**Hand-over after customer visit: right-hand handlebar switch assembly**

A motorcycle spares distributor wants a replacement switch assembly for the throttle side of small road bikes, 100,000 a year. The rider's right thumb must stop the engine, choose the lights (off, position lamps, headlight with position lamps) and work the starter, in gloves and without looking.

**It fits on**
- A 22.2 ±0.15 mm handlebar with a 5 mm hole in its top, 39 mm inboard of the throttle drum's inner face.
- A 25.4 mm throttle tube with a drum up to 36 mm across and 7 mm wide, which the assembly must house and locate. The cable leaves the drum downward, 14.6 mm behind the bar's centre. It has a 6 mm nipple and a 6 mm casing ferrule.
- The bike's loom: a six-way housing for 2.8 mm blades (five used), a two-way housing for 2.8 mm sockets, and one 3.5 mm bullet. The harness must reach at least 420 mm.

It must go on with the throttle tube in place.

**Targets**
- Within 60 mm along the bar, 80 mm high and 70 mm deep, controls included and harness excluded.
- No more than 130 g with harness.
- 12 V: 5 A for lights, 4 A for the starter relay. Ignition, position lamps, headlight and relay are separate circuits. The two lamp circuits must never touch, even in passing.
- No control needs more than 10 N. The engine stop must not change over below 3 N. The starter returns by itself.
- A momentary 100 N shove on any control neither breaks it nor turns the assembly on the bar.
- 20,000 operations for each control.
- Outdoors, in rain and vibration. Water that gets in must get out.

**Maker**
A plastics moulder with a small press shop. Moulds may have straight slides but no collapsing cores. Assembly is by hand at a bench.

**Design reasoning**

**What the thumb and the bar ask for**

Three loads shape the design. The first is the shove. The control farthest from the bar's axis will reach about 37 mm from it, so 100 N across there twists the pod with 100 × 0.037 = 3.7 N m. The second is current: 5 A through small contacts that must stay clean in damp air. The third is the throttle drum, which takes the outboard end of the pod and must be kept away from the wires.

**Two shells, split at the bar's axis**

A one-piece body slid over the bar is out: a 36 mm drum can't pass the 26 mm opening that suits the tube. A front and a rear shell would work, but their seam would cut through the engine stop, which spans the bar's centre plane on top. So the shells are upper and lower. The upper one carries the engine stop; the lower one carries lights, starter, cable seat and harness.

Die-cast zinc would be stiffer. But the skin is roughly 130 cm² at 2.2 mm, or 29 cm³: about 190 g in zinc, 30 g in ABS. The 130 g limit settles it for ABS.

**Gripping a bar that varies by 0.3 mm**

If the rims met on both sides, a thin bar would be loose. So the bosses meet only in front of the bar; behind it, rims and bosses stand 1 mm apart. The front M5 screw is tightened first and its bosses act as a hinge. The rear one then draws three 22.2 mm saddles onto the bar. A bar 0.15 mm undersize uses about 0.3 mm of the gap.

The saddles are about 1.3, 2.2 and 2.9 mm wide, some 140 mm² in all. At 0.6 N m each screw pulls 0.6 / (0.2 × 0.005) = 600 N, so the pressure is 1,200 / 140 = 8.6 MPa. How much of the pull outlasts years of creep in a sun-warmed shell isn't shown. A mechanic's habitual 2.5 N m would give 36 MPa, and the plastic would creep. At 0.6 N m friction holds 2 × 0.15 × 1,200 × 0.0111 = 4.0 N m, against the 3.7 needed. A 4.8 mm peg in the bar's hole sets the angle and backs this up. Each screw has 7 mm of thread in a brass insert, since the pod will be opened for cable changes.

**A bay for the throttle drum**

A partition 11 mm from the outboard end is also the outboard saddle. It leaves a bay 38 mm across and 7.3 mm wide. The nipple enters through a keyhole in the floor, the wire slides along a slot, and the ferrule bears on the floor of a socket in the rear boss. A fin pinches the ignition leads against the partition's other side.

**Three controls that feel different**

The engine stop is a red rocker on top, the lights a ridged slider in front, the starter a button beneath it. A second slider for the stop, or a second rocker for the lights, could be mistaken for its neighbour. The front is swept 8° and the slider leans 9°, to follow the thumb.

**Own contacts or bought microswitches**

Microswitches don't latch, so slide and notches would still be needed. With a 10 mm body and 5 mm terminals behind the slide, the front would move out about 9 mm and use the whole 70 mm depth. Instead, silver-plated brass bridges slide over riveted studs, and the wiping clears oxide. Each bridge touches on two pips, pressed by a 1.9 N spring: 0.95 N a pip.

The light studs lie in pairs 4 mm apart, with 2 mm faces. A pip with a 0.4 mm tip leaves one pair before it reaches the next, so the lamp circuits never join. In the off position 1.5 mm remains between bridge and stud. The boards are phenolic, because leads are soldered to the studs.

**Holding the positions**

Rocker and slider are each held by a 3 mm ball. The slider's ball drops into three notches with 26° flanks, 4 mm apart, under 4.4 N at rest. The rocker tips 26° over a single crest, and its ball stays on the slope, pressing the rocker against its stop. It has its own spring, 10.4 N at rest, for an estimated changeover of 4.25 to 6.75 N. The slider's spring would scale the lower figure to about 1.8 N, under the 3 N limit. The rocker's spring is also 1 mm longer, so that a mix-up shows.

**A starter that closes on both studs**

The button travels 2.2 mm. Its crest lies in the middle, over the return spring; near the right end, closer to the thumb, a press could take about 20 N. The ends stand only 1.2 to 1.7 mm proud, so the shell stops a thumb there. They aren't flush, because an end can sink 3 mm as the button tilts: a flush one would pass the 2.2 mm wall and could catch under it, with the starter running. Thumbs will still press a little off centre. A rigid contact would then land on one stud; this one rocks on a rib and lands on both. Two heels at each end limit the tilt to about 4° and spare the guiding post. The return spring gives 1.67 N/mm × 1.5 mm = 2.5 N at rest and 6.2 N at contact.

**Getting eight leads out under the saddles**

Four circuits need eight leads. A round 10 mm exit on the same floor would leave only 2 mm of saddle above it. A flat spout, 12 × 6.4 mm inside, leaves about 5 mm. A steel bracket squeezes the sleeve, so a tug doesn't reach the solder.

**What the processes ask of the shapes**

At 100,000 a year every plastic piece is moulded. The upper shell needs two plates only, since posts, saddles and rocker window all draw vertically. The lower shell has one slide for both front windows and one for the spout. Rocker, knob and button are ABS; rocker and button are cored from behind. The stop bracket is glass-filled nylon, the light case nylon, and the slider's carrier acetal, which slides well on it. The starter case is phenolic like the boards. Bridges, starter contact and cable bracket are stamped; studs are cold-headed; springs are coiled from stainless wire.

Screws, inserts, balls, terminals and connector housings are bought.

**Order on the bench**

1. Set the inserts; rivet the studs; solder the leads.
2. Screw the starter case into the lower shell, then push the loaded button in from outside until it snaps.
3. Load the carrier, lay it in its case, and snap the board on. A ramp presses the ball in. Screw the unit down and snap on the knob.
4. Build the rocker unit and screw it into the upper shell.
5. Pass all leads through the spout, add the sleeve, then screw on the cable bracket.
6. Crimp the terminals, fit the connectors, test, and close the shells.

**Check against the brief**

- **Bar and hole:** met; the thinnest bar uses 0.3 mm of the 1 mm rear gap, and the 4.8 mm peg stands 39 mm from the drum.
- **Throttle:** met; there is 26 mm for the tube, 38 × 7.3 mm for the drum, 6.3 mm for the nipple and 6.2 mm for the ferrule.
- **Fitting with the tube in place:** met; the shells close round it from above and below.
- **Size:** met at 53 × 72 × 60 mm, with the rocker's raised end and the slider hard left.
- **Mass:** about 110 g by estimate; to be weighed.
- **Loom:** met; the harness reaches about 470 mm.
- **Circuits:** separation met. Heating at 5 A and 4 A is to be tested.
- **10 N limit:** rocker met, with 6.75 N at the highest. The slider needs 6 to 9 N by estimate, to be measured with the stiffest springs and worn grease. A detent spring of 5.1 N at rest would ask 7 to 10.5 N, and miss once friction passes about 0.19; this one is 15% softer, for 0.85 × 10.5 = 8.9 N, but the slider finishes its step less readily. The starter is met on its crest, over the rib, where the spring asks 6.2 N. Pressed 9 mm to the side it can still take about 20 N at the worst stack of tolerances. That is a miss and stays open: the post needs closer guiding, so that the contact closes before the heels land. The thumb has to reach about 9 mm further than to a crest near the right end, and whether it finds the middle is to be tried in gloves.
- **3 N minimum on the stop:** 4.25 N at the lowest by estimate; to be tested. A spring of 8.3 N at rest would give 3.4 N, a margin that its tolerance can use up. This one is a quarter stiffer, for 1.25 × 3.4 = 4.25 N at the lowest and 1.25 × 5.4 = 6.75 N at the highest; the crest under its ball wears faster for it.
- **Starter return:** met; the spring still pushes with 2.5 N at rest.
- **100 N shove:** turning on the bar is to be tested, since friction holds an estimated 4.0 N m against 3.7; if it slips, the peg stops it within about 1°. Creep eats into that margin; unless enough clamp force is left after ageing, the saddles must be widened to allow more torque. Strength is to be tested: light case, upper shell and button come close to their lasting strength, and I rely on the shove being brief; their peak stresses must be worked out before release.
- **20,000 operations:** to be tested. The slider finishes its step unaided only while well greased.
- **Rain:** to be tested. There is no gasket, only a lip behind part of the seam, a roof over the starter contacts, greased contacts and a 2.5 mm drain.
- **Vibration and sun:** not shown. Nothing locks the lightly tightened M5 screws, so a thread lock must be chosen; the ABS must be a UV-stabilised grade, which isn't specified yet.
- **Maker's limits:** met for moulds and assembly; straight slides and hand assembly throughout. Cold heading, spring coiling and plating need outside suppliers, still to be found.

The weakest point in service is the low clamp torque. Fitting instructions in the box must state it: 0.6 N m, the front screw first. They have yet to be written.

design.py (build123d, millimetres) builds the pieces and their assembly, and ends with product, the parts list, where each made piece names the folder of its shop programs. Its other words: bodies: what moves as one, the first standing still; joins: how the copies of a body hold; joints: a tree, each at 0 in the pose drawn; holds_by: the pair that keeps a setting, or hand, or load; stops: copies that meet at the end of a range; followers: pushed along until they touch; springs: their two ends; cables: drawn only; order: each copy with the way it comes from, and how far; show: about six seconds of the product at work; stands: false if it is held, hung or bolted down; mounted: what a wall, door or bench holds; part_of: the larger machine; yearly: how many are made in a year; spec: the ratings, loads, sizes and flows of such a product. Part 1 of 2:

FILE: design.py
"""Right-hand handlebar switch pod: engine stop rocker, light slider, starter button and harness."""
from functools import cache
from math import copysign, cos, radians, sin, sqrt, tan

from build123d import *


# Shells. Their origin is the middle of the outboard opening; the bar runs along x.
WALL, DRAFT, FINE_DRAFT = 2.2, 1, 0.5
PLAY = 0.2  # on each side of a moulded piece that slides
SEAM, TAKE_UP = 0.3, 1  # in front the screw bosses meet; behind, rims and bosses stay TAKE_UP apart, so the rear screw draws the saddles onto the bar
TUBE_D = 26  # clears the 25.4 mm throttle tube of a 7/8 inch bar
BAR_D = 22.2  # the three saddles fit a 7/8 inch handlebar
DRUM_ROOM = 38  # for the throttle tube's cable drum, 36 across and 7 wide
PARTITION_X, PARTITION_T = -10.7, 1.3  # the outboard saddle; it locates the drum and keeps the leads from it
CLIP_X, CLIP_Y, CLIP_Z = -13.7, 18, 6  # a fin pinches the ignition leads against the partition
PEG_X, PEG_D, PEG_L = -48.8, 4.8, 2.5  # enters a 5 mm hole in the bar
LENGTH, DEPTH = 53, 22.3  # along the bar; from its axis to the front at the outboard end
BARREL = [(3, 21.5, 47), (-2, 26.9, 22), (-39.5, 29.3, -14), (-47.5, 22.7, -49), (-54, 12, -66)]  # x, radius, slope: chamfer, cone, round bevel
SWEEP, LEAN = 8, 9  # the front turns toward the thumb; the slider climbs to the right
SHELF, BROW_LEFT = 10.7, -18.8  # underside and left end of the slider's brow, from the slider's middle
SET_BACK, CHIN_LEFT, FLOOR = 5.3, -37.5, -31.3  # the chin that holds the starter
SLOPE_Y, SLOPE = -5, 32  # where the floor starts to rise, and how steeply
CLAMP_X, CLAMP_Y, COLUMN_D, CLAMP_HOLE = -42, 16.5, 10, 5.5  # an M5 screw on each side of the bar, tightened to 0.6 N m, the front one first
FRONT_SEAT, FRONT_SCREW = -18, 25  # M5: its seat and length
REAR_SEAT, REAR_SCREW = -27, 35
CLAMPS = [(-CLAMP_Y, FRONT_SEAT, 0), (CLAMP_Y, REAR_SEAT, TAKE_UP)]
INSERT_D, INSERT_L = 6, 8  # hole and length of a stock M5 heat-set insert
RIB_X, RIB_T = -46.9, 2.2  # middle saddle
LIP_T, LIP_H = 1, 2  # behind the seam
BOSS_D, PILOT_D, SCREW_HOLE = 5.6, 2.2, 2.9  # for 2.6 mm tapping screws
LUGS, LUG_DEPTH, LUG_END = (-14.3, -4.4), 14.3, -36.5  # two lugs, from the starter's middle
ENTRY_X, ENTRY_Y, ENTRY_BOSS, ENTRY_END = -6.1, 14.6, (10.8, 9.8), -25.3  # rear boss
FERRULE_D, FERRULE_SEAT, ENTRY_TOP = 6, -18.6, -16.6  # the 6 mm ferrule of the cable's casing bears on the floor of a socket
NIPPLE_Y, NIPPLE_HOLE, WIRE_SLOT = 5.2, 6.4, 2.2  # a keyhole passes the cable's 6 mm nipple and leads its wire to the socket
SLEEVE_D, SLEEVE_Y, SLEEVE_Z = 10, 3, -20  # the harness leaves under the bar
EXIT_W, EXIT_H, SPOUT_X, SPOUT_WALL = 12, 6.4, -4.6, 2  # a flat spout, so that the saddles stay deep above it
GRIP_X, GRIP_Y, GRIP_BOSS_D, GRIP_END = -41.6, -5.3, 7.6, -30.5  # boss of the cable bracket
GRIP_Z, GRIP_GAP = -16.5, 3.8  # under the bracket, the sleeve and two rows of leads, 4.4 high, are squeezed to this gap
DRAIN, DRAIN_D = (-16, -7.5), 2.5

# Contacts, springs and detents, all greased
STUD_D, STUD_H, STUD_PROUD, STUD_FACE = 2.4, 0.5, 0.1, 2  # only the head's bevel stands above the board
SHANK_D, STUD_HOLE, TAIL_D, TAIL_H = 1.5, 1.6, 2.3, 0.6
BOARD_T, STUD_PITCH = 1.6, 4  # the boards are phenolic, which soldering doesn't melt
STUD_SINK = STUD_H - STUD_PROUD
STUD_GRIP = BOARD_T - STUD_SINK
STRIP_T, BRIDGE_L, BRIDGE_W, BRIDGE_H, BRIDGE_R = 0.4, 7, 2.6, 2.4, 0.35
PIP_Y, PIP_D, PIP_H = 1.7, 0.4, 0.4  # a bridge slides on two pips, which leave one pair of studs before they reach the next
POCKET_L, POCKET_W, POCKET_DEEP = BRIDGE_L + 2 * PLAY, BRIDGE_W + 2 * PLAY, 2.6
BALL_D, BALL_BORE = 3, 3.2
CONTACT_SPRING = dict(wire=0.3, outer=2.4, active_coils=4, free_length=4.6, fitted_length=3.6)
DETENT_SPRING = dict(wire=0.45, outer=2.8, active_coils=8.25, free_length=10.3, fitted_length=9)  # unloaded, it leaves the ball in the bore's mouth
ROCKER_SPRING = dict(wire=0.55, outer=2.8, active_coils=8.75, free_length=11.3, fitted_length=10)  # stiffer than the slider's, and longer so that a mix-up shows
RETURN_SPRING = dict(wire=0.45, outer=4.6, active_coils=3, free_length=6.9, fitted_length=5.4)
BALL_SEAT, ROCKER_SEAT = (sqrt((BALL_D / 2) ** 2 - (s["outer"] / 2 - s["wire"]) ** 2) for s in (DETENT_SPRING, ROCKER_SPRING))  # ball's centre to spring's end
DETENT_REACH, ROCKER_REACH = BALL_SEAT + DETENT_SPRING["fitted_length"], ROCKER_SEAT + ROCKER_SPRING["fitted_length"]
CONTACT_REACH = PIP_H + STRIP_T + CONTACT_SPRING["fitted_length"]

# Engine stop. Its origin is on the pivot, at the rocker's right side.
ROCKER_X, PIVOT_R, PIVOT_TILT, ROCK = -15.8, 22.2, 12, 13  # the rocker tips ROCK to each side of PIVOT_TILT
ROCKER_SIDE = [(-18.1, -21), (-17.4, -2), (-14.8, 16)]  # its curved left side
ROCKER_NOSE, ROCKER_TAIL, ROCKER_LOW, ROCKER_WALL = (14.4, 18.8), 14.9, -6.1, 1.5  # end radii (right, left)
ROCKER_TIP, ROCKER_DIP = (5.6, 6.4, 10.8), (6.7, 6.7, 7.6)  # heights of the front end and of the dished thumb hollow (right, middle, left)
ROCKER_TOP = [(7, 8.2), (16, 14)]  # crease and ridge
STUB_D, STUB_HOLE, COLLAR_D, STUB_L = 3.4, 3.6, 5, 2
STOP_BRIDGE = (-8.3, -3.5)  # in the rocker's side
STOP_FACE, CHEEK_X, CHEEK_T = 0.7, -18.6, 1.8  # inner faces of board and bracket
BALL_X, CREST, CREST_R, RAMP = -9.5, 9, 1.2, 18  # detent track
BALL_GUIDE = 0.45  # the bore reaches so far past the ball's centre
BOARD_PILOT, BOARD_HOLE = 1.8, 2.4  # for 2.2 mm tapping screws
BUFFER, BUFFER_D = (10.6, -11.2), 4.8  # two bosses stop the rocker and carry the board
STOP_EARS, EAR_T = [(-23.8, -1, -2.6), (-4, 19, -6.8)], 1.7  # where the posts end
TRACK_DRAFT = (BALL_X - CHEEK_X) * tan(radians(FINE_DRAFT))
BALL_ARM = (CREST * cos(radians(RAMP)) - CREST_R + TRACK_DRAFT - BALL_D / 2) / cos(radians(ROCK + RAMP))

# Light switch. Its origin is the middle of the case's floor; y points down, z into the pod.
LIGHT_AT, STEP = (-21.3, 5.1, 3.7), 4
KNOB_L, KNOB_H, KNOB_BACK, WING_Z, RIDGE_W, RIDGE_Z, RIDGE_R = 22.4, 14.8, -1.4, -4, 4.6, -8.6, 3.4
WINDOW_L, WINDOW_TOP, WINDOW_LOW = KNOB_L + 2 * STEP + 0.1, -9.1, 8.4  # its ends stop the knob
PRONG_W, PRONG_T, PRONG_Y, BARB, BARB_Z = 3.8, 0.9, 5.85, 0.4, 3.6
STEM_W, STEM_H, STEM_END = 2.3, 5.4, -6  # the carrier's stem fits into the knob's ridge and takes the thumb's force
CARRIER_X, CARRIER_H, CARRIER_T = (-7.1, 5.5), 13.4, 4.8
LIGHT_BRIDGES, LIGHT_BALL_X = (-0.8, -0.8 + STEP), -4.7
NOTCH, NOTCH_RAMP, NOTCH_WALL = 1, 26, 2.7  # the notches meet in sharp crests
CASE_X, CASE_Y = (CARRIER_X[0] - STEP - PLAY, CARRIER_X[1] + STEP + PLAY), CARRIER_H / 2 + PLAY
CASE_WALL, PLATE_T, PLATE_L, LEDGE, LIGHT_FACE = 1.6, 1.2, 32.6, 0.4, 5.4
PLATE_TOP, CORNER_X, CORNER_T = WINDOW_TOP - 1.2, 13.2, 1.3  # a block at the top right corner bears on the partition
HOOKS, HOOK_W, HOOK_BARB = ((3.3, -1, 1.7), (-0.8, 1, 0)), 2.6, 0.55  # x, side, and the run-out of the recess under it, if a corner of the carrier passes there
LIGHT_POST = -15.6  # top of the post under the case's ear
LIGHT_BALL_Y = -(CASE_Y + NOTCH) + BALL_D / 2 / cos(radians(NOTCH_RAMP))

# Starter. Its origin is the middle of its window; y points down, z into the pod.
START_AT, STROKE = (-17.5, 23.6, SET_BACK + 0.4), 2.2
BUTTON = [(-12.3, -3.6), (11.2, -5.3), (12.3, 5.1), (-11.6, 4.4)]
BUTTON_FACE = [(-14, 0), (0, -4.6), (14, 0)]  # x, z: an arc with its crest in the middle; the ends are low, but stay in the window when the button tilts
BUTTON_WALL, BUTTON_BACK, POST_W, POST_END = 1.2, 2.6, 2.4, 12
LEG_W, LEG_T, LEG_BARB, LEG_TIP = 3, 1, 0.5, 1.3  # the button goes in from outside, and two legs snap through the terminal wall
CONTACT_L, CONTACT_W, CONTACT_T, CONTACT_R, CONTACT_HOLE, START_STUD_X = 14.5, 5.8, 1.5, 2.5, POST_W + 0.3, 5.6
FULCRUM = BUTTON_BACK + 0.4  # the contact rocks on a rib, and so lands on both studs
START_WALL = FULCRUM + CONTACT_T + STROKE + STUD_H
START_BACK = START_WALL + BOARD_T
HEEL_X, HEEL_Y, HEEL_GAP = 10, 2.5, 0.8  # pressed off centre, the button tilts until two of its corners land on the terminal wall
RIB_RELIEF = 0.4  # the tilted button still bears on the contact with its middle rib alone
CUP_FLOOR = FULCRUM + CONTACT_T + RETURN_SPRING["fitted_length"]
START_L, START_ROOF, START_THIN, FOOT = 30.4, -6.8, 1.2, (1.5, 2.9)

# Cable bracket: its origin is on its underside, above the middle of the sleeve
STRAP_T, STRAP_W, STRAP_R, STRAP_LEG, STRAP_HEEL = 1.5, 6.6, 1.2, GRIP_GAP - 0.3, 5
STRAP_TOE = GRIP_Y - SLEEVE_Y - 3.2

# Harness: 2.8 mm blade connectors and a 3.5 mm bullet
LEAD_D, TERMINAL_L, CAVITY = 1.8, 10, (3, 2.6)
PLUG_WAYS = [(y, z) for z in (3.6, 0, -3.6) for y in (2.3, -2.3)]
SOCKET_WAYS = [(0, 1.9), (0, -1.9)]
# The loose sleeve is drawn round and smooth, even where bracket and spout press it flat
SLEEVE = [(-37, SLEEVE_Y, GRIP_Z - GRIP_GAP / 2), (-50, SLEEVE_Y, SLEEVE_Z), (-61, 3, -18.6), (-82, 3, -21), (-105, 3, -22), (-129, 3, -25), (-152, 4, -29), (-172, 10, -31),
          (-191, 26, -28), (-199, 44, -22), (-195, 57, -16), (-180, 60, -15), (-160, 60, -16), (-141, 58, -19), (-121, 56, -20), (-101, 55, -20),
          (-80, 55, -17), (-63, 53, -12), (-54, 45, -5), (-59, 36, -1), (-71, 28, 0), (-86, 15, -2), (-101, 4, -4)]
BUNDLE_R = 3
# Each lead: its stud, its colour, its place round the bundle, its way inside the pod, and its way to the terminal.
# In pairs they serve ignition, position lamps, headlight and starter relay
LEADS = [
    (0, "#141414", 0, [(-12.4, -10, 18), (-12.4, -3, 18.6), (-12.4, 10, 18.6), (-12.3, 21, 9.5), (-13.5, 22, 0), (-21, 17, -12), (-30, 8.5, -17)], [(-115, 0, -3), (-127, -8, -4), (-134, -20, -8)]),
    (1, "#141414", -45, [(-12.4, -4, 16.3), (-12.4, 9, 16.7), (-12.3, 19, 9), (-13.5, 19.5, 0), (-20, 14, -13), (-29, 7.5, -19.5)], [(-115, 0, -5), (-126, -10, -6), (-131, -22, -10)]),
    (2, "#77675a", 135, [(-22.8, -12.8, -3.8), (-21, -11.5, -7), (-21.5, -7.5, -12), (-24.5, -2, -16.5), (-31, 1.5, -17.5)], [(-111, -3, 0), (-126, -10, 0)]),
    (3, "#0b9a78", 90, [(-24, -11.5, -8.5), (-24.5, -4, -13.5), (-30, 3, -16)], [(-113, 1, 1), (-126, -4, 1), (-135, -11, -3)]),
    (4, "#1668a8", 45, [(-29.5, -13, -5.5), (-30, -9, -10), (-30, -1, -13.5), (-33, 4.5, -15.5)], [(-112, 8, -2), (-124, 14, 0), (-134, 20, 2)]),
    (5, "#6b4228", 180, [(-27.5, -12, -10), (-28, -6, -15), (-31, -1, -17)], [(-113, -4, -5), (-124, -15, -6), (-131, -27, -9)]),
    (6, "#f5a81c", 225, [(-27.5, -9.5, -22.5), (-29.3, -5.5, -22), (-31, -0.5, -20.5)], [(-112, -6, -6), (-123, -17, -7), (-129, -27, -12)]),
    (7, "#0b9a78", 270, [(-14.5, -6, -22), (-19, 1, -22), (-29, 4, -21.5)], [(-113, -3, -8), (-124, -13, -10), (-129, -23, -14)]),
]

# Where the units sit
POD = Pos(0, 0, -LUG_END)
FRONT = Pos(0, -DEPTH, 0) * Rot(0, 0, SWEEP) * Rot(-90, 0, 0)
LIGHT = FRONT * Pos(*LIGHT_AT) * Rot(0, 0, -LEAN)
START = FRONT * Pos(*START_AT)
STOP = Pos(ROCKER_X, 0, 0) * Rot(PIVOT_TILT, 0, 0) * Pos(0, 0, PIVOT_R) * Rot(-PIVOT_TILT, 0, 0)
EXIT = Pos(RIB_X, SLEEVE_Y, SLEEVE_Z) * Rot(0, 0, SWEEP)
TILT, RUN = Rot(PIVOT_TILT, 0, 0), Rot(PIVOT_TILT + ROCK, 0, 0)
XY, YZ, XZ = Location(), Location(Plane.YZ), Location(Plane.XZ)
UPRIGHT = Rot(90, 0, 0)  # turns a frame on the front so that z points up
CUT, KEEP = Mode.SUBTRACT, Mode.INTERSECT


def at(frame, x=0, y=0, z=0):
    return (frame * Pos(x, y, z)).position


def way(frame, x=0, y=0, z=0):
    return at(frame, x, y, z) - at(frame)


LUG_AT = [at(START, x, 0, LUG_DEPTH) for x in LUGS]
FOOT_Z = at(START, 0, FOOT[1]).Z
LIGHT_EAR = LIGHT.inverse() * Pos(LUG_AT[0].X, LUG_AT[0].Y, LIGHT_POST) * Rot(0, 0, SWEEP)
STOP_STUDS = [at(Rot(ROCK, 0, 0), 0, STOP_BRIDGE[0] + side * STUD_PITCH / 2, STOP_BRIDGE[1]) for side in (-1, 1)]
LIGHT_STUDS = [(LIGHT_BRIDGES[0] - k * STEP, side * STUD_PITCH / 2) for k in (0, 1) for side in (-1, 1)]


def outline(corners, r=0):
    with BuildSketch() as sketch:
        Polygon(*corners, align=None)
        if r:
            fillet(sketch.vertices(), r)
    return sketch.sketch


def rect(x0, x1, y0, y1, r=0):
    return outline([(x0, y0), (x1, y0), (x1, y1), (x0, y1)], r)


def oblong(x, y, length, width, r=0):
    return rect(x - length / 2, x + length / 2, y - width / 2, y + width / 2, r)


def disc(x, y, d):
    with BuildSketch() as sketch:
        with Locations((x, y)):
            Circle(d / 2)
    return sketch.sketch


def pad(sketch, start, end, taper=0, on=XY, mode=Mode.ADD):
    """Extrudes a sketch along z of the frame `on`, from level start to level end; it narrows by taper."""
    face = sketch.face()
    face = face if face.normal_at().Z > 0 else -face
    solid = Solid.extrude_taper(face, (0, 0, abs(end - start)), taper) if taper else Solid.extrude(face, (0, 0, abs(end - start)))
    solid = on * Pos(0, 0, start) * (solid if (solid.center().Z > 0) == (end > start) else solid.mirror(Plane.XY))
    if mode != Mode.PRIVATE:
        add(solid, mode=mode)
    return solid


def plan(right, front, left, r):
    """A footprint with the swept front; `front` is measured back from the slider's face."""
    y = [-DEPTH + front / cos(radians(SWEEP)) + x * tan(radians(SWEEP)) for x in (left, right)]
    with BuildSketch() as sketch:
        Polygon((left, y[0]), (right, y[1]), (right, 40), (left, 40), align=None)
        fillet(sketch.vertices().sort_by(Axis.Y)[:2], r)
    return sketch.sketch


def footprint(inset):
    return plan(-inset, inset, -LENGTH + 1.3 * inset, max(2.4 - inset, 0.9))


@cache
def barrel(inset):
    """A little over the upper half of the round body, `inset` under its skin."""
    with BuildPart() as body:
        with BuildSketch(Plane.XY.rotated((-10, 0, 0))):
            with BuildLine():
                skin = [(x - inset * sin(radians(a)), r - inset * cos(radians(a))) for x, r, a in BARREL]
                Polyline(skin[4], (skin[4][0], 0), (skin[0][0], 0), *skin[:3])
                ThreePointArc(*skin[2:])
            make_face()
        revolve(axis=Axis.X, revolution_arc=200)
    return body.part


@cache
def upper_body(inset):
    with BuildPart() as body:
        add(barrel(inset))
        pad(footprint(inset), 0, 35, DRAFT, mode=KEEP)
    return body.part


@cache
def lower_body(inset):
    with BuildPart() as brow:  # round the slider
        face = FRONT * Rot(DRAFT, 0, 0) * Pos(*LIGHT_AT[:2]) * Rot(0, 0, -LEAN)
        pad(rect(BROW_LEFT + inset, 30, -15, SHELF - 0.9 * inset, max(3 - inset, 0.5)), inset, 14, on=face)
        if not inset:
            fillet(brow.faces().sort_by(Axis.Y)[0].edges(), 1)
    with BuildPart() as chin:  # round the starter
        pad(plan(-inset, SET_BACK + inset, CHIN_LEFT + inset, max(2.4 - inset, 0.9)), 0, FLOOR + inset, DRAFT)
        split(bisect_by=Plane(Pos(0, SLOPE_Y, FLOOR) * Rot(SLOPE, 0, 0) * Pos(0, 0, inset)))
        split(bisect_by=Plane(Pos(0, 12, -20) * Rot(80, 0, 0)))
        fillet([e for e in chin.edges() if e.bounding_box().max.Z < -20], 0.6 if inset else 1)
    with BuildPart() as body:
        add(barrel(inset), rotation=(180, 0, 0))
        back, seat = -CLAMP_Y + COLUMN_D / 2 + 0.3 + inset, FRONT_SEAT + inset
        pad(outline([(-40, seat), (back, seat), (back + 0.5, -40), (-40, -40)]), -60, -30, on=YZ, mode=CUT)  # shoulder for the front screw
        pad(rect(-35.5 + inset, 5, -40, back), 1, -40, mode=CUT)
        add([brow.part, chin.part])
        top = 9 if inset else 0  # the room goes on up behind the raised corner
        pad(footprint(inset - top * tan(radians(DRAFT))), top, -40, DRAFT, mode=KEEP)
    return body.part


def seam_step(gap):
    """Where the seam climbs over the slider."""
    left, right = (at(FRONT.inverse() * LIGHT, x, WINDOW_TOP - gap) for x in (-WINDOW_L / 2, 30))
    corners = [(left.X - 1 - gap, 1), (left.X + 0.6, left.Y), (right.X, right.Y), (right.X, 1)]
    return pad(outline(corners), -3, 4 + gap, on=FRONT * Rot(2, 0, 0), mode=Mode.PRIVATE)


def lip(outer, inner, height, spare=0):
    """The step in the rim that lines the shells up."""
    with BuildPart() as step:
        add(Solid.extrude(upper_body(outer).faces().sort_by(Axis.Z)[0], (0, 0, height)))
        add(Solid.extrude(upper_body(inner).faces().sort_by(Axis.Z)[0], (0, 0, height)), mode=CUT)
        edge = 15 - spare
        pad(outline([(-60, edge), (-60, -edge), (-43 + spare, -edge), (-43 + spare, -40), (5, -40), (5, edge)]), -1, 5, mode=CUT)
    return step.part


def bores():
    return [pad(disc(0, 0, BAR_D), -80, -8, on=YZ, mode=Mode.PRIVATE), pad(disc(0, 0, TUBE_D), -6, 30, on=YZ, mode=Mode.PRIVATE)]


def drum_room():
    return pad(disc(0, 0, DRUM_ROOM), -WALL - 0.35, PARTITION_X + PARTITION_T / 2 + PLAY, on=YZ, mode=Mode.PRIVATE)


def rocker_plan(grow):
    with BuildSketch() as sketch:
        with BuildLine():
            side = [(x - grow, y) for x, y in ROCKER_SIDE]
            ThreePointArc(*side)
            Polyline(side[0], (grow, side[0][1]), (grow, side[2][1]), side[2])
        make_face()
    return sketch.sketch


def rocker_window():
    with BuildSketch() as window:
        add(rocker_plan(2 * PLAY))
        Polygon((1, -ROCKER_NOSE[0] - 0.5), (1, ROCKER_TAIL + 0.5), (-20, ROCKER_TAIL + 0.5), (-20, -ROCKER_NOSE[1] - 0.5), align=None, mode=KEEP)
        fillet(window.vertices(), 1)
    return pad(window.sketch, -8, 15, on=STOP, mode=Mode.PRIVATE)

def make_upper_shell():
    with BuildPart() as inside:  # partition, saddle, columns and posts
        pad(oblong(PARTITION_X, 0, PARTITION_T + 0.5, 60), 28, SEAM, FINE_DRAFT)
        pad(rect(-38.1, -36.5, -30, -22.3), 18, SEAM, FINE_DRAFT)
        for end, back in ((-PLATE_L, 0), (PLATE_L, CORNER_T)):  # rib and partition hold the top corners of the light case
            pad(outline([(PLATE_TOP - 0.05, -3), (PLATE_TOP - 0.05, back + 0.05), (0, back + 0.4), (0, -3)]), 0, end, on=LIGHT * YZ, mode=CUT)
        pad(rect(0, CASE_X[1] + CASE_WALL + PLAY, -10, 10), -1, 8, on=LIGHT, mode=CUT)
        pad(oblong(CLIP_X, CLIP_Y + 6, PARTITION_T + 0.1, 12), 20, CLIP_Z, FINE_DRAFT)
        pad(oblong(RIB_X, 0, RIB_T + 0.4, 60), 24, SEAM, FINE_DRAFT)
        for y in (-CLAMP_Y, CLAMP_Y):
            pad(disc(CLAMP_X, y, COLUMN_D + 0.4), 25, 0, FINE_DRAFT)
        for ear in STOP_EARS:
            post = at(STOP, *ear)
            pad(disc(post.X, post.Y, BOSS_D + 0.2), 30, post.Z, FINE_DRAFT)
        add(upper_body(WALL / 2), mode=KEEP)
    with BuildPart() as holes:  # each is cored up to the wall
        for y, _, gap in CLAMPS:
            pad(disc(CLAMP_X, y, INSERT_D), gap, gap + INSERT_L + 1, FINE_DRAFT)
            pad(disc(CLAMP_X, y, CLAMP_HOLE), gap + INSERT_L + 1, 25, DRAFT)
        for ear in STOP_EARS:
            post = at(STOP, *ear)
            pad(disc(post.X, post.Y, PILOT_D), post.Z, 30, FINE_DRAFT)
        pad(disc(PEG_X, 0, PILOT_D), 0, 25, FINE_DRAFT)
        add(upper_body(WALL - 0.3), mode=KEEP)
    with BuildPart() as peg:
        pad(disc(PEG_X, 0, PEG_D + 0.2), 22, BAR_D / 2 - PEG_L, FINE_DRAFT)
        add(upper_body(WALL / 2), mode=KEEP)
    with BuildPart() as shell:
        add(upper_body(0))
        add(upper_body(WALL), mode=CUT)
        split(bisect_by=Plane.XY.offset(SEAM))
        add(inside.part)
        pad(rect(-60, 5, 0, 40), -1, TAKE_UP, mode=CUT)
        add(lip(WALL - LIP_T - 0.15, WALL + 0.3, LIP_H + TAKE_UP, 0.3), mode=CUT)
        add([seam_step(SEAM), rocker_window(), *bores()], mode=CUT)
        add(peg.part)
        add(holes.part, mode=CUT)
    return shell.part


def button_outline(grow):
    with BuildSketch() as sketch:
        add(outline(BUTTON, 1.6))
        if grow:
            offset(amount=grow)
    return sketch.sketch


def leg_band(grow):
    """The strip of the button's outline in which its legs move."""
    with BuildSketch() as sketch:
        add(button_outline(grow))
        Rectangle(40, LEG_W + 2 * PLAY, mode=KEEP)
    return sketch.sketch


def front_windows(reach=0):
    """The slider's and the starter's window, from `reach` before the front."""
    return [pad(rect(-WINDOW_L / 2, WINDOW_L / 2, WINDOW_TOP - 1.5, WINDOW_LOW, 1), -LIGHT_AT[2] - 1 - reach, -PLATE_T + 0.1, on=LIGHT, mode=Mode.PRIVATE),
            *(pad(shape, -1 - reach, WALL + 0.3, on=START, mode=Mode.PRIVATE) for shape in (button_outline(PLAY + 0.05), leg_band(LEG_BARB + 0.1)))]


def sleeve_hole():
    """Flat, with a flared mouth."""
    with BuildPart(mode=Mode.PRIVATE) as hole:
        for x, grow in ((-30, 0.85), (SPOUT_X, 0.6), (SPOUT_X + 1.2, 0.08), (3.4, 0)):
            with BuildSketch(Plane.YZ.offset(x)):
                SlotOverall(EXIT_W + 2 * grow, EXIT_H + 2 * grow)
        loft(ruled=True)
    return EXIT * hole.part


def cable_seat():
    """The socket for the throttle cable's ferrule, the slot for its wire and the hole for its nipple."""
    return [pad(disc(ENTRY_X, ENTRY_Y, FERRULE_D + 0.3), ENTRY_END - 1, FERRULE_SEAT, FINE_DRAFT, mode=Mode.PRIVATE),
            pad(rect(ENTRY_X - WIRE_SLOT / 2, ENTRY_X + WIRE_SLOT / 2, NIPPLE_Y, ENTRY_Y + WIRE_SLOT / 2, 0.8), -29, ENTRY_TOP, FINE_DRAFT, mode=Mode.PRIVATE),
            pad(oblong(ENTRY_X, NIPPLE_Y, NIPPLE_HOLE, NIPPLE_HOLE), -29, -22, FINE_DRAFT, mode=Mode.PRIVATE)]


def make_lower_shell():
    with BuildPart() as horn:  # the corner that rises beside the slider
        add(upper_body(0))
        add(seam_step(0), mode=KEEP)
        pad(rect(-60, -20, -40, 0), -1, 10, mode=CUT)
    with BuildPart() as inside:  # partition, saddle, columns, bosses and ribs
        half = PARTITION_T / 2 + 0.25
        pad(plan(PARTITION_X + half, START_AT[2] + START_BACK, PARTITION_X - half, 0.4), -30, 0, FINE_DRAFT)  # its front edge backs the starter case
        pad(disc(ENTRY_X, ENTRY_Y, ENTRY_BOSS[1] - 0.2), ENTRY_END, ENTRY_TOP, DRAFT)
        pad(oblong(RIB_X, 0, RIB_T + 0.4, 60), -24, 0, FINE_DRAFT)
        for y in (-CLAMP_Y, CLAMP_Y):
            pad(disc(CLAMP_X, y, COLUMN_D + 0.4), -26, 0, FINE_DRAFT)
        pad(disc(GRIP_X, GRIP_Y, BOSS_D + 0.2), -30, GRIP_Z, FINE_DRAFT)
        pad(rect(GRIP_X - 0.8, GRIP_X + 0.8, -10, 13), -30, GRIP_Z - GRIP_GAP, FINE_DRAFT)  # it bites into the sleeve
        for lug, top in zip(LUG_AT, (LIGHT_POST, FOOT_Z)):
            pad(disc(lug.X, lug.Y, BOSS_D + 0.2), FLOOR, top, FINE_DRAFT)
        for x0, x1, deep, top in ((-37.6, -35.3, 7, -1), (-8.6, 0, 2.8, -5)):  # they back the ends of the light case
            pad(rect(x0, x1, LIGHT_AT[2], LIGHT_AT[2] + deep), -18, top, FINE_DRAFT, FRONT * UPRIGHT)
        for x0, x1, top in ((-19, -13.7, 3), (-6, -4.2, -FOOT[1] - PLAY)):  # they back the starter case at its left end and under its left stud
            pad(rect(x0, x1, START_BACK, LUG_DEPTH - 1.5), -7, top, FINE_DRAFT, START * UPRIGHT)
        add(lower_body(WALL / 2), mode=KEEP)
    with BuildPart() as spout:
        half = EXIT_W / 2 + SPOUT_WALL
        pad(rect(SPOUT_X - 0.1, 4, -half, half), 8, -EXIT_H / 2 - SPOUT_WALL, DRAFT)
        fillet(spout.edges().group_by(Axis.Z)[0].filter_by(Axis.X), EXIT_H / 2 + SPOUT_WALL - 0.5)
    with BuildPart() as outside:
        pad(disc(CLAMP_X, CLAMP_Y, COLUMN_D + 0.1), -4, REAR_SEAT, FINE_DRAFT)
        pad(disc(CLAMP_X, -CLAMP_Y, COLUMN_D - 0.6), -6, FRONT_SEAT, DRAFT)
        pad(disc(GRIP_X - 1.2, GRIP_Y, GRIP_BOSS_D), -21, GRIP_END, DRAFT)
        fillet(outside.edges().group_by(Axis.Z)[0], 1.2)
        for lug in LUG_AT:
            with Locations((lug.X, lug.Y, LUG_END + BOSS_D / 2 - 0.1)):
                Sphere(BOSS_D / 2 - 0.1)
                Cone(BOSS_D / 2 - 0.1, BOSS_D / 2, 4, align=(Align.CENTER, Align.CENTER, Align.MIN))
        pad(oblong(ENTRY_X, ENTRY_Y, *ENTRY_BOSS, 1.5), -12, ENTRY_END, DRAFT)
        add(EXIT * spout.part)
        add(lower_body(WALL / 2), mode=CUT)
    with BuildPart() as shell:
        add([lower_body(0), outside.part, horn.part])
        add(lower_body(WALL), mode=CUT)
        add([inside.part, lip(WALL - LIP_T, WALL, LIP_H)])
        add([*bores(), *front_windows(), sleeve_hole(), drum_room(), *cable_seat()], mode=CUT)
        for y, seat, _ in CLAMPS:
            pad(disc(CLAMP_X, y, CLAMP_HOLE - 2 * seat * tan(radians(FINE_DRAFT))), 0, seat, FINE_DRAFT, mode=CUT)
        for lug, top in zip(LUG_AT, (LIGHT_POST, FOOT_Z)):
            pad(disc(lug.X, lug.Y, PILOT_D), top, LUG_END + 2, FINE_DRAFT, mode=CUT)
        pad(disc(GRIP_X, GRIP_Y, PILOT_D), GRIP_Z, GRIP_END + 1.6, FINE_DRAFT, mode=CUT)
        pad(disc(*DRAIN, DRAIN_D), FLOOR, FLOOR + WALL, mode=CUT)
    return shell.part


def rocker_body(inset):
    with BuildPart() as body:
        for x, nose, tip, dip in zip((1, -9.5, -20), (ROCKER_NOSE[0], sum(ROCKER_NOSE) / 2, ROCKER_NOSE[1]), ROCKER_TIP, ROCKER_DIP):
            with BuildSketch(Plane.YZ.offset(x)) as side:
                with BuildLine():
                    top = [(y, z - 1.2 * inset) for y, z in [(-20, tip), (-3, dip), *ROCKER_TOP]]
                    ThreePointArc(*top[:3])
                    Polyline(*top[2:], (top[-1][0], ROCKER_LOW), (top[0][0], ROCKER_LOW), top[0])
                make_face()
                with BuildLine():  # both ends are round about the pivot
                    front, rear = CenterArc((0, 0), nose - inset, 120, 100), CenterArc((0, 0), ROCKER_TAIL - inset, -40, 100)
                    Line(front @ 0, rear @ 1)
                    Line(front @ 1, rear @ 0)
                make_face(mode=KEEP)
                if not inset:
                    for corner, r in ((ROCKER_TOP[0], 3), ((12, 11), 1.4), ((-nose, tip), 1)):
                        fillet(side.vertices().sort_by_distance(corner)[0], r)
        loft()
    return body.part


def make_rocker():
    y, z = STOP_BRIDGE
    with BuildPart() as hollow:
        add(rocker_body(ROCKER_WALL))
        pad(outline([(-1.4, -11.3), (-1.4, 11.8), (-13.6, 11.8), (-15.9, -3), (-16.4, -15)], 0.6), ROCKER_LOW, 10, DRAFT, mode=KEEP)
        pad(disc(BALL_X, 0, BALL_BORE + 2.4), 8, ROCKER_LOW, FINE_DRAFT, mode=CUT)
        pad(rect(-20, 0, -0.6, 0.6), 8, -COLLAR_D / 2 - 1, FINE_DRAFT, mode=CUT)  # rib from stub to stub
        pad(rect(-POCKET_DEEP - 1.1, 0, -15, y + POCKET_L / 2 + 1.1), 8, ROCKER_LOW, FINE_DRAFT, mode=CUT)
        pad(oblong(0, y, 2 * CONTACT_REACH + 0.9, POCKET_W + 1.8), 8, ROCKER_LOW, FINE_DRAFT, mode=CUT)
    with BuildPart() as rocker:
        pad(rocker_plan(0), 0, 14, DRAFT)
        pad(rocker_plan(0), 0, -10, DRAFT)
        add(rocker_body(0), mode=KEEP)
        fillet([e for e in rocker.edges() if e.center().Z > 1 and e.bounding_box().size.X < 8], 0.7)
        add(hollow.part, mode=CUT)
        pad(disc(BALL_X, 0, BALL_BORE + 2), ROCKER_LOW, -BALL_ARM - BALL_GUIDE, 22)
        for root, collar, end in ((-1, STOP_FACE - PLAY, STOP_FACE + STUB_L), (-16.5, CHEEK_X + 0.1, CHEEK_X - STUB_L)):
            pad(disc(0, 0, COLLAR_D), root, collar, on=YZ)
            pad(disc(0, 0, STUB_D), collar, end, on=YZ)
        pad(disc(BALL_X, 0, BALL_BORE), -BALL_ARM - BALL_GUIDE, ROCKER_REACH - BALL_ARM, FINE_DRAFT, mode=CUT)
        pad(oblong(y, z, POCKET_L, POCKET_W), 1, -POCKET_DEEP, on=YZ, mode=CUT)
        pad(disc(y, z, BRIDGE_W), 0, STOP_FACE - STUD_PROUD - CONTACT_REACH, on=YZ, mode=CUT)
    return rocker.part


def ear(length, thick, on, width=6.4):
    """A tab for a 2.6 mm screw. It lies on z = 0 of the frame, and comes from `length` along -y."""
    lean = length * tan(radians(FINE_DRAFT))
    pad(oblong(0, -thick / 2, width + 2 * lean, thick + 2 * lean), -length, 3, FINE_DRAFT, on * Rot(-90, 0, 0))
    pad(disc(0, 0, SCREW_HOLE), -0.5, thick + 0.5, on=on, mode=CUT)


def make_stop_bracket():
    """Cheek, detent track, two stops and two ears"""
    v, w = BUFFER
    peak = CREST - CREST_R / cos(radians(RAMP))
    run = (9.6 - peak) / tan(radians(RAMP))
    with BuildSketch() as track:
        Polygon((-v, -9.6), (-v, -11.3), (-4.8, -11.3), (0, -10.7), (4.8, -11.3), (v, -11.3), (v, -9.6), (run, -9.6), (0, -peak), (-run, -9.6), align=None)
        fillet(track.vertices().sort_by(Axis.Y)[-1], CREST_R)
    with BuildPart() as bracket:
        pad(stop_plate(), CHEEK_X - CHEEK_T, CHEEK_X, DRAFT, TILT * YZ)
        pad(track.sketch, CHEEK_X, STOP_FACE, FINE_DRAFT, TILT * YZ)
        pad(outline([(BALL_X + 2, -peak), (STOP_FACE, -9.6), (STOP_FACE, -peak)]), -v, v, on=TILT * XZ, mode=CUT)  # this ramp presses the ball in as the rocker is slid on
        for side in (-1, 1):
            pad(disc(side * v, w, BUFFER_D), CHEEK_X, STOP_FACE, FINE_DRAFT, TILT * YZ)
        for x, y, z in STOP_EARS:
            back = CHEEK_X - CHEEK_T
            ear(abs(x - back), EAR_T, Pos(x, y, z - EAR_T) * Rot(0, 0, 90 if x < back else -90), 7.2 if x < back else 9)
        pad(disc(0, 0, STUB_HOLE), CHEEK_X, CHEEK_X - CHEEK_T, on=YZ, mode=CUT)
        pad(disc(0, -PIVOT_R, BAR_D + 2 * PLAY), CHEEK_X, CHEEK_X - CHEEK_T, on=TILT * YZ, mode=CUT)  # under a hard push, cheek and board bear on the bar
        for side in (-1, 1):
            pad(disc(side * v, w, BOARD_PILOT), STOP_FACE, -8, FINE_DRAFT, TILT * YZ, CUT)
            pad(disc(side * v, w, BOARD_HOLE), CHEEK_X - CHEEK_T, -8, FINE_DRAFT, TILT * YZ, CUT)
    return bracket.part


def stop_plate():
    """The outline of the bracket's cheek and of the board."""
    v, w = BUFFER[0] + BUFFER_D / 2 + 0.1, BUFFER[1] - BUFFER_D / 2 - 0.1
    return outline([(-v, w), (v, w), (v, -7.5), (3, 3.05), (-3, 3.05), (-v, -0.4)], 0.6)


def stud_seat(x, y):
    pad(disc(x, y, STUD_D + 0.1), 0, STUD_SINK, mode=CUT)
    pad(disc(x, y, STUD_HOLE), 0, BOARD_T, mode=CUT)


def make_stop_board():
    with BuildPart() as board:
        pad(stop_plate(), 0, BOARD_T)
        pad(disc(0, 0, STUB_HOLE), 0, BOARD_T, mode=CUT)
        pad(disc(0, -PIVOT_R, BAR_D + 2 * PLAY), 0, BOARD_T, mode=CUT)
        for side in (-1, 1):
            pad(disc(side * BUFFER[0], BUFFER[1], BOARD_HOLE), 0, BOARD_T, mode=CUT)
        for stud in STOP_STUDS:
            stud_seat(stud.Y, stud.Z)
    return board.part


def make_light_knob():
    half, ridge = KNOB_L / 2, RIDGE_W / 2
    with BuildPart() as knob:
        with BuildSketch(Plane.XZ):
            with BuildLine():
                wing = Line((half - 0.05, WING_Z - 0.2), (ridge + RIDGE_R, WING_Z))
                blend = JernArc(wing @ 1, wing % 1, RIDGE_R, 80)
                Polyline((0, KNOB_BACK), (half, KNOB_BACK), wing @ 0)
                Polyline(blend @ 1, (ridge, RIDGE_Z), (0, RIDGE_Z), (0, KNOB_BACK))
            make_face()
            mirror(about=Plane.YZ)
        extrude(amount=KNOB_H, both=True)
        pad(outline([(-KNOB_H / 2, KNOB_BACK), (-KNOB_H / 2 + 0.1, WING_Z - 0.5), (-KNOB_H / 2 + 1.1, RIDGE_Z), (KNOB_H / 2 - 1.1, RIDGE_Z), (KNOB_H / 2 - 0.1, WING_Z - 0.5), (KNOB_H / 2, KNOB_BACK)]), -15, 15, on=YZ, mode=KEEP)
        fillet(knob.faces().sort_by(Axis.Z)[0].edges(), 0.5)
        pad(oblong(0, 0, STEM_W + 0.1, STEM_H + 0.1, 0.5), KNOB_BACK, RIDGE_Z + 1.8, FINE_DRAFT, mode=CUT)  # for the stem
        for side in (-1, 1):
            prong = [(PRONG_Y - PRONG_T - 0.1, KNOB_BACK), (PRONG_Y, KNOB_BACK), (PRONG_Y, BARB_Z), (PRONG_Y + BARB, BARB_Z), (PRONG_Y + BARB, BARB_Z + 0.2), (PRONG_Y - 0.3, CARRIER_T), (PRONG_Y - PRONG_T + 0.15, CARRIER_T), (PRONG_Y - PRONG_T, BARB_Z)]
            with BuildPart():
                pad(outline([(side * y, z) for y, z in prong]), -PRONG_W, PRONG_W, on=YZ)
                pad(oblong(0, 0, PRONG_W + 0.08, 20), KNOB_BACK, CARRIER_T, FINE_DRAFT, mode=KEEP)
    return knob.part


def make_light_carrier():
    """It holds two bridges and the detent ball"""
    with BuildPart() as carrier:
        pad(rect(*CARRIER_X, -CARRIER_H / 2, CARRIER_H / 2, 0.6), 0, CARRIER_T, FINE_DRAFT)
        pad(oblong(0, 0, STEM_W, STEM_H, 0.5), 0, STEM_END, FINE_DRAFT)
        for x in LIGHT_BRIDGES:
            pad(oblong(x, 0, POCKET_W, POCKET_L), CARRIER_T, CARRIER_T - POCKET_DEEP, mode=CUT)
            pad(disc(x, 0, BRIDGE_W), CARRIER_T, LIGHT_FACE - STUD_PROUD - CONTACT_REACH, mode=CUT)
        for side in (-1, 1):  # the knob's prongs catch on these ledges
            pad(oblong(0, side * (PRONG_Y - 0.66), PRONG_W + 0.25, 1.38), 0, CARRIER_T, mode=CUT)
            pad(oblong(0, side * (PRONG_Y + 1), PRONG_W + 0.25, 2), BARB_Z - 0.1, CARRIER_T, mode=CUT)
        pad(disc(LIGHT_BALL_X, CARRIER_T / 2, BALL_BORE), CARRIER_H / 2, -LIGHT_BALL_Y - DETENT_REACH, FINE_DRAFT, XZ, CUT)
    return carrier.part

def make_light_case():
    """The floor of the slider's recess."""
    (x0, x1), y, rim = CASE_X, CASE_Y + CASE_WALL, LIGHT_FACE + BOARD_T
    flank, lean, off = NOTCH / tan(radians(NOTCH_RAMP)), rim * tan(radians(FINE_DRAFT)), LIGHT_BALL_X + STEP
    seat, thick = CASE_Y + LEDGE, CASE_Y + NOTCH_WALL
    with BuildPart() as case:
        pad(rect(-PLATE_L / 2, PLATE_L / 2, PLATE_TOP, y, 0.5), 0, -PLATE_T)
        pad(outline([(x0 - CASE_WALL, y), (x0 - CASE_WALL, -y), (x0, -thick), (off + 2.2, -thick), (off + 2.8, -y), (x1 + CASE_WALL, -y), (x1 + CASE_WALL, y)]), 0, rim, FINE_DRAFT)
        pad(rect(x1 - 1, CORNER_X, PLATE_TOP, -4.5), 0, CORNER_T, FINE_DRAFT)
        ear(LIGHT_EAR.position.Z - LIGHT_FACE + 1, EAR_T, LIGHT_EAR)
        pad(rect(x0 - lean, x1 + lean, -CASE_Y - lean, CASE_Y + lean), rim, 0, FINE_DRAFT, mode=CUT)
        pad(rect(x0 - LEDGE, x1 + LEDGE, -seat, seat), rim, LIGHT_FACE - PLAY, mode=CUT)  # the board's seat, deep enough for the hooks to close
        pad(oblong(0, 0, 2 * STEP + STEM_W + 0.8, STEM_H + 2 * PLAY, 0.5), 0, -PLATE_T, mode=CUT)
        for k in (-1, 0, 1):
            x, low = LIGHT_BALL_X + k * STEP, -CASE_Y - NOTCH - lean * 0.7
            pad(outline([(x, low), (x + 1.12 * flank, low + 1.12 * NOTCH), (x - 1.12 * flank, low + 1.12 * NOTCH)]), rim, 0, FINE_DRAFT, mode=CUT)
        with BuildPart(mode=CUT):  # this ramp presses the ball in as the carrier is laid in
            pad(outline([(-CASE_Y + 1, 3.2), (LIGHT_BALL_Y - BALL_D / 2, 3.2), (0.6 - thick, rim), (-CASE_Y + 1, rim)]), x0, x1, on=YZ)
            pad(oblong(off, -CASE_Y, BALL_BORE, 8), rim, 0, DRAFT, mode=KEEP)
        for x, side, run_out in HOOKS:  # the long walls spring aside as the board goes in
            left, right = x - HOOK_W / 2, x + HOOK_W / 2
            recess = [(left, seat + lean), (right, seat + lean), (right + run_out, CASE_Y - 0.1), (left, CASE_Y - 0.1)]
            pad(outline([(a, side * b) for a, b in recess]), 0, rim, FINE_DRAFT, mode=CUT)
            hook = [(seat - HOOK_BARB, rim), (y - lean, rim), (y - 0.2, rim + 1.6), (seat + 0.1, rim + 1.6), (seat - HOOK_BARB, rim + 0.4)]
            pad(outline([(side * a, b) for a, b in hook]), left + lean, right - lean, on=YZ)
            pad(rect(-STEP - PRONG_W / 2 - 0.4, STEP + PRONG_W / 2 + 0.4, side * (PRONG_Y - PRONG_T - 0.5), side * (seat + lean)), 0, -PLATE_T, mode=CUT)  # for a prong, and to mould the hook
    return case.part


def make_light_board():
    with BuildPart() as board:
        pad(rect(CASE_X[0] - LEDGE + 0.1, CASE_X[1] + LEDGE - 0.1, -CASE_Y - LEDGE + 0.1, CASE_Y + LEDGE - 0.1, 0.5), 0, BOARD_T)
        for x, y in LIGHT_STUDS:
            stud_seat(x, y)
    return board.part


def button_body(inset):
    with BuildPart() as body:
        pad(button_outline(-inset), BUTTON_BACK, -6, FINE_DRAFT)
        with BuildSketch(Plane.XZ):
            with BuildLine():
                face = [(x, z + 1.3 * inset) for x, z in BUTTON_FACE]
                ThreePointArc(*face[:3])
                Polyline(*face[2:], (face[-1][0], 5), (face[0][0], 5), face[0])
            make_face()
        extrude(amount=10, both=True, mode=KEEP)
    return body.part


def make_starter_button():
    with BuildPart() as hollow:
        add(button_body(BUTTON_WALL))
        for x, thick in ((0, 1.6), (START_STUD_X, 1.2)):  # ribs
            pad(oblong(x, 0, thick, 14), -6, BUTTON_BACK, FINE_DRAFT, mode=CUT)
        pad(oblong(0, 0, POST_W + 0.15, POST_W + 0.15), -6, BUTTON_BACK, FINE_DRAFT, mode=CUT)
    with BuildPart() as legs:
        lean = (START_BACK - BUTTON_BACK) * tan(radians(FINE_DRAFT))
        pad(button_outline(lean), START_BACK, BUTTON_BACK, FINE_DRAFT)
        pad(button_outline(lean + LEG_BARB), START_BACK, START_BACK + 0.2)
        pad(button_outline(lean + LEG_BARB), START_BACK + 0.2, START_BACK + LEG_TIP, 35)
        pad(button_outline(0.15 - LEG_T), START_BACK + LEG_TIP, BUTTON_BACK, 1.5, mode=CUT)
        pad(oblong(0, 0, 40, LEG_W), BUTTON_BACK, POST_END, FINE_DRAFT, mode=KEEP)
    with BuildSketch() as heels:
        add(button_outline(0))
        add(button_outline(-BUTTON_WALL), mode=CUT)
        Rectangle(2 * HEEL_X, 20, mode=CUT)
        Rectangle(40, 2 * HEEL_Y, mode=CUT)
    with BuildPart() as button:
        add(button_body(0))
        fillet([e for e in button.edges() if e.bounding_box().max.Z < 1 and e.bounding_box().size.X > 0.01], 0.5)
        add(hollow.part, mode=CUT)
        add(legs.part)
        for heel in heels.faces():
            pad(heel, BUTTON_BACK, START_WALL - STROKE - HEEL_GAP)
        pad(oblong(0, 0, 1.4, CONTACT_W + 0.6), BUTTON_BACK, FULCRUM)
        pad(oblong(START_STUD_X, 0, 2, CONTACT_W + 2 * PLAY), BUTTON_BACK, BUTTON_BACK - RIB_RELIEF, mode=CUT)
        for side in (-1, 1):  # two nibs keep the contact square
            pad(oblong(START_STUD_X, side * (CONTACT_W / 2 + PLAY + 0.6), 1, 1.2), BUTTON_BACK, FULCRUM + 1)
        pad(oblong(0, 0, POST_W, POST_W), BUTTON_BACK, POST_END, FINE_DRAFT)
        chamfer(button.edges().group_by(Axis.Z)[-1], 0.3)
    return button.part


def make_starter_case():
    """Terminal wall, spring cup and foot"""
    cup = RETURN_SPRING["outer"] + 0.4
    with BuildPart() as slots:  # for the button's legs, with room to spring inward
        pad(leg_band(0.15), START_WALL, START_BACK)
        pad(leg_band(-LEG_T - LEG_BARB), START_WALL, START_BACK, mode=CUT)
    with BuildPart() as case:
        pad(rect(-START_L / 2, START_L / 2, START_ROOF, 5.3, 0.5), START_WALL, START_BACK)
        pad(rect(1 - START_L / 2, START_L / 2 - 1, START_ROOF, START_ROOF + START_THIN + 0.1), START_WALL, WALL + 0.15, FINE_DRAFT)  # a roof over the contacts
        pad(disc(0, 0, cup + 2 * START_THIN), START_BACK, CUP_FLOOR + START_THIN, FINE_DRAFT)
        ear(LUG_DEPTH - START_BACK, FOOT[1] - FOOT[0], Pos(LUGS[1], FOOT[1], LUG_DEPTH) * UPRIGHT, 5.8)
        pad(disc(0, 0, cup), START_WALL, CUP_FLOOR, FINE_DRAFT, mode=CUT)
        pad(oblong(0, 0, POST_W + 0.25, POST_W + 0.25), CUP_FLOOR, CUP_FLOOR + START_THIN, mode=CUT)  # it guides the post all round
        add([slots.part, START.inverse() * drum_room()], mode=CUT)
        for x in (-START_STUD_X, START_STUD_X):  # the heads stand on the wall; the tails lie in wells
            pad(disc(x, 0, STUD_HOLE), START_WALL, START_BACK, mode=CUT)
            pad(disc(x, 0, TAIL_D + 0.5), START_WALL + STUD_GRIP, START_BACK, mode=CUT)
    return case.part


def make_starter_contact():
    with BuildPart() as contact:
        with BuildSketch():
            RectangleRounded(CONTACT_L, CONTACT_W, CONTACT_R)
            RectangleRounded(CONTACT_HOLE, CONTACT_HOLE, 0.3, mode=CUT)
        extrude(amount=CONTACT_T)
    return contact.part


def make_bridge():
    """The tops of its pips lie at z = 0, and its legs point to -z."""
    with BuildPart() as bridge:
        with BuildSketch(Plane.YZ.shift_origin((0, 0, -PIP_H))):
            RectangleRounded(BRIDGE_L, 4 * BRIDGE_H, BRIDGE_R + STRIP_T, align=(Align.CENTER, Align.MAX))
            offset(amount=-STRIP_T, mode=CUT)
            Rectangle(BRIDGE_L, BRIDGE_H, align=(Align.CENTER, Align.MAX), mode=KEEP)
        extrude(amount=BRIDGE_W / 2, both=True)
        for top, mode in ((0, Mode.ADD), (-STRIP_T, CUT)):
            with Locations((0, -PIP_Y, top), (0, PIP_Y, top)):
                Cone(PIP_D / 2 + PIP_H, PIP_D / 2, PIP_H, align=(Align.CENTER, Align.CENTER, Align.MAX), mode=mode)
    return bridge.part


def stud_profile(riveted=True):
    """Radius and height, from the contact face at z = 0 to the tail."""
    under, tail = STUD_H + STUD_GRIP, (TAIL_D / SHANK_D) ** 2 * TAIL_H
    head = [(0, 0), (STUD_FACE / 2, 0), (STUD_D / 2, STUD_PROUD), (STUD_D / 2, STUD_H), (SHANK_D / 2, STUD_H)]
    if riveted:
        return head + [(SHANK_D / 2, under), (TAIL_D / 2, under), (TAIL_D / 2, under + TAIL_H), (0, under + TAIL_H)]
    return head + [(SHANK_D / 2, under + tail), (0, under + tail)]


def turned(profile):
    with BuildPart() as piece:
        with BuildSketch(Plane.XZ):
            Polygon(*profile, align=None)
        revolve(axis=Axis.Z)
    return piece.part


def make_stud(riveted=True):
    return turned(stud_profile(riveted))


def make_cable_bracket():
    back = STRAP_HEEL + STRAP_T
    with BuildPart() as bracket:
        with BuildSketch(Plane.YZ) as section:
            Polygon((STRAP_TOE, 0), (STRAP_HEEL, 0), (STRAP_HEEL, -STRAP_LEG), (back, -STRAP_LEG), (back, STRAP_T), (STRAP_TOE, STRAP_T), align=None)
            for corner, r in (((STRAP_HEEL, 0, 0), STRAP_R), ((back, STRAP_T, 0), STRAP_R + STRAP_T)):
                fillet(section.vertices().sort_by_distance(corner)[0], r)
        extrude(amount=STRAP_W / 2, both=True)
        pad(disc(0, GRIP_Y - SLEEVE_Y, SCREW_HOLE), 0, STRAP_T, mode=CUT)
    return bracket.part


def make_spring(spring):
    with BuildPart() as coil:
        with BuildSketch():
            Circle(spring["outer"] / 2)
            Circle(spring["outer"] / 2 - spring["wire"], mode=CUT)
        extrude(amount=spring["fitted_length"])
    return coil.part


def make_contact_spring():
    return make_spring(CONTACT_SPRING)


def make_detent_spring():
    return make_spring(DETENT_SPRING)


def make_rocker_spring():
    return make_spring(ROCKER_SPRING)


def make_return_spring():
    return make_spring(RETURN_SPRING)


# Bought parts
def make_screw(d, length, head_d, head_h, point):
    """A pan head screw with a cross recess."""
    tip = (0.1 * d, 0.8 * d) if point else (0.38 * d, 0.12 * d)
    with BuildPart() as screw:
        add(turned([(0, -length), (tip[0], -length), (d / 2, tip[1] - length), (d / 2, 0), (head_d / 2, 0), (head_d / 2, head_h), (0, head_h)]))
        fillet(screw.edges().group_by(Axis.Z)[-1].filter_by(GeomType.CIRCLE), 0.55 * head_h)
        for turn in (0, 90):
            pad(outline([(-0.26 * head_d, head_h), (0, 0.3 * head_h), (0.26 * head_d, head_h)]), -0.09 * d, 0.09 * d, on=Rot(0, 0, turn) * XZ, mode=CUT)
    return screw.part


def make_insert():
    """Drawn at the size of its hole, without the knurl that melts into the wall"""
    return turned([(2.5, 0), (2.5, -INSERT_L), (INSERT_D / 2, -INSERT_L), (INSERT_D / 2, 0)])


def make_ball():
    with BuildPart() as ball:
        Sphere(BALL_D / 2)
    return ball.part


# The housings and terminals of the 2.8 mm series are drawn with plain cavities and crimps
def cavities(ways, length):
    """Along x from the housing's back; each has a window for its terminal's barb."""
    for y, z in ways:
        pad(oblong(y, z, *CAVITY), 0, TERMINAL_L + 0.5, on=YZ, mode=CUT)
        pad(oblong(y, z, CAVITY[0], 0.9), 0, length, on=YZ, mode=CUT)
        pad(oblong(y, z + CAVITY[1] / 2, 1.2, 1), 6, TERMINAL_L + 0.5, on=YZ, mode=CUT)


def make_plug_housing():
    with BuildPart() as housing:
        pad(oblong(0, 0, 10, 12.4, 0.6), 0, 10.5, on=YZ)
        pad(oblong(0, 0, 12.4, 14.6, 1), 10.5, 25.5, on=YZ)
        pad(oblong(0, 0, 10.4, 12.6, 0.3), 12, 25.5, on=YZ, mode=CUT)
        pad(outline([(17, 6), (20, 6), (20, 6.8), (27, 6.8), (27, 6), (27.8, 6), (29.5, 7.3), (29.5, 7.9), (18.5, 7.9)]), -1.5, 1.5)  # latch
        cavities(PLUG_WAYS, 14)
    return housing.part


def make_socket_housing():
    with BuildPart() as housing:
        pad(oblong(0, 0, 7.4, 14.2, 0.8), 0, 2, on=YZ)
        pad(oblong(0, 0, 5.8, 9.6, 0.6), 2, 18.5, on=YZ)
        cavities(SOCKET_WAYS, 18.5)
    return housing.part


def make_terminal(blade):
    """A 2.8 mm blade or its socket, along x from the crimp."""
    with BuildPart() as terminal:
        pad(disc(0, 0, 2.3), 0.5, 5, on=YZ)
        pad(oblong(0, 0, 2.8, CAVITY[1] - 0.1, 0.4), 5, TERMINAL_L + 0.45, on=YZ)
        pad(outline([(6.05, 1), (9.5, 1), (6.05, 1.7)]), -0.5, 0.5, on=XZ)  # barb
        pad(oblong(0, 0, 2.8, 0.5), 7, 21 if blade else TERMINAL_L + 0.45, on=YZ, mode=Mode.ADD if blade else CUT)
    return terminal.part


def make_bullet():
    with BuildPart() as bullet:
        add(turned([(0, 0.5), (1.1, 0.5), (1.1, 9), (1.9, 9), (1.9, 10), (1.4, 10.4), (1.4, 11.2), (1.75, 11.8), (1.75, 16.5), (0, 16.5)]))
        fillet(bullet.edges().group_by(Axis.Z)[-1].filter_by(GeomType.CIRCLE), 1.3)
    return bullet.part
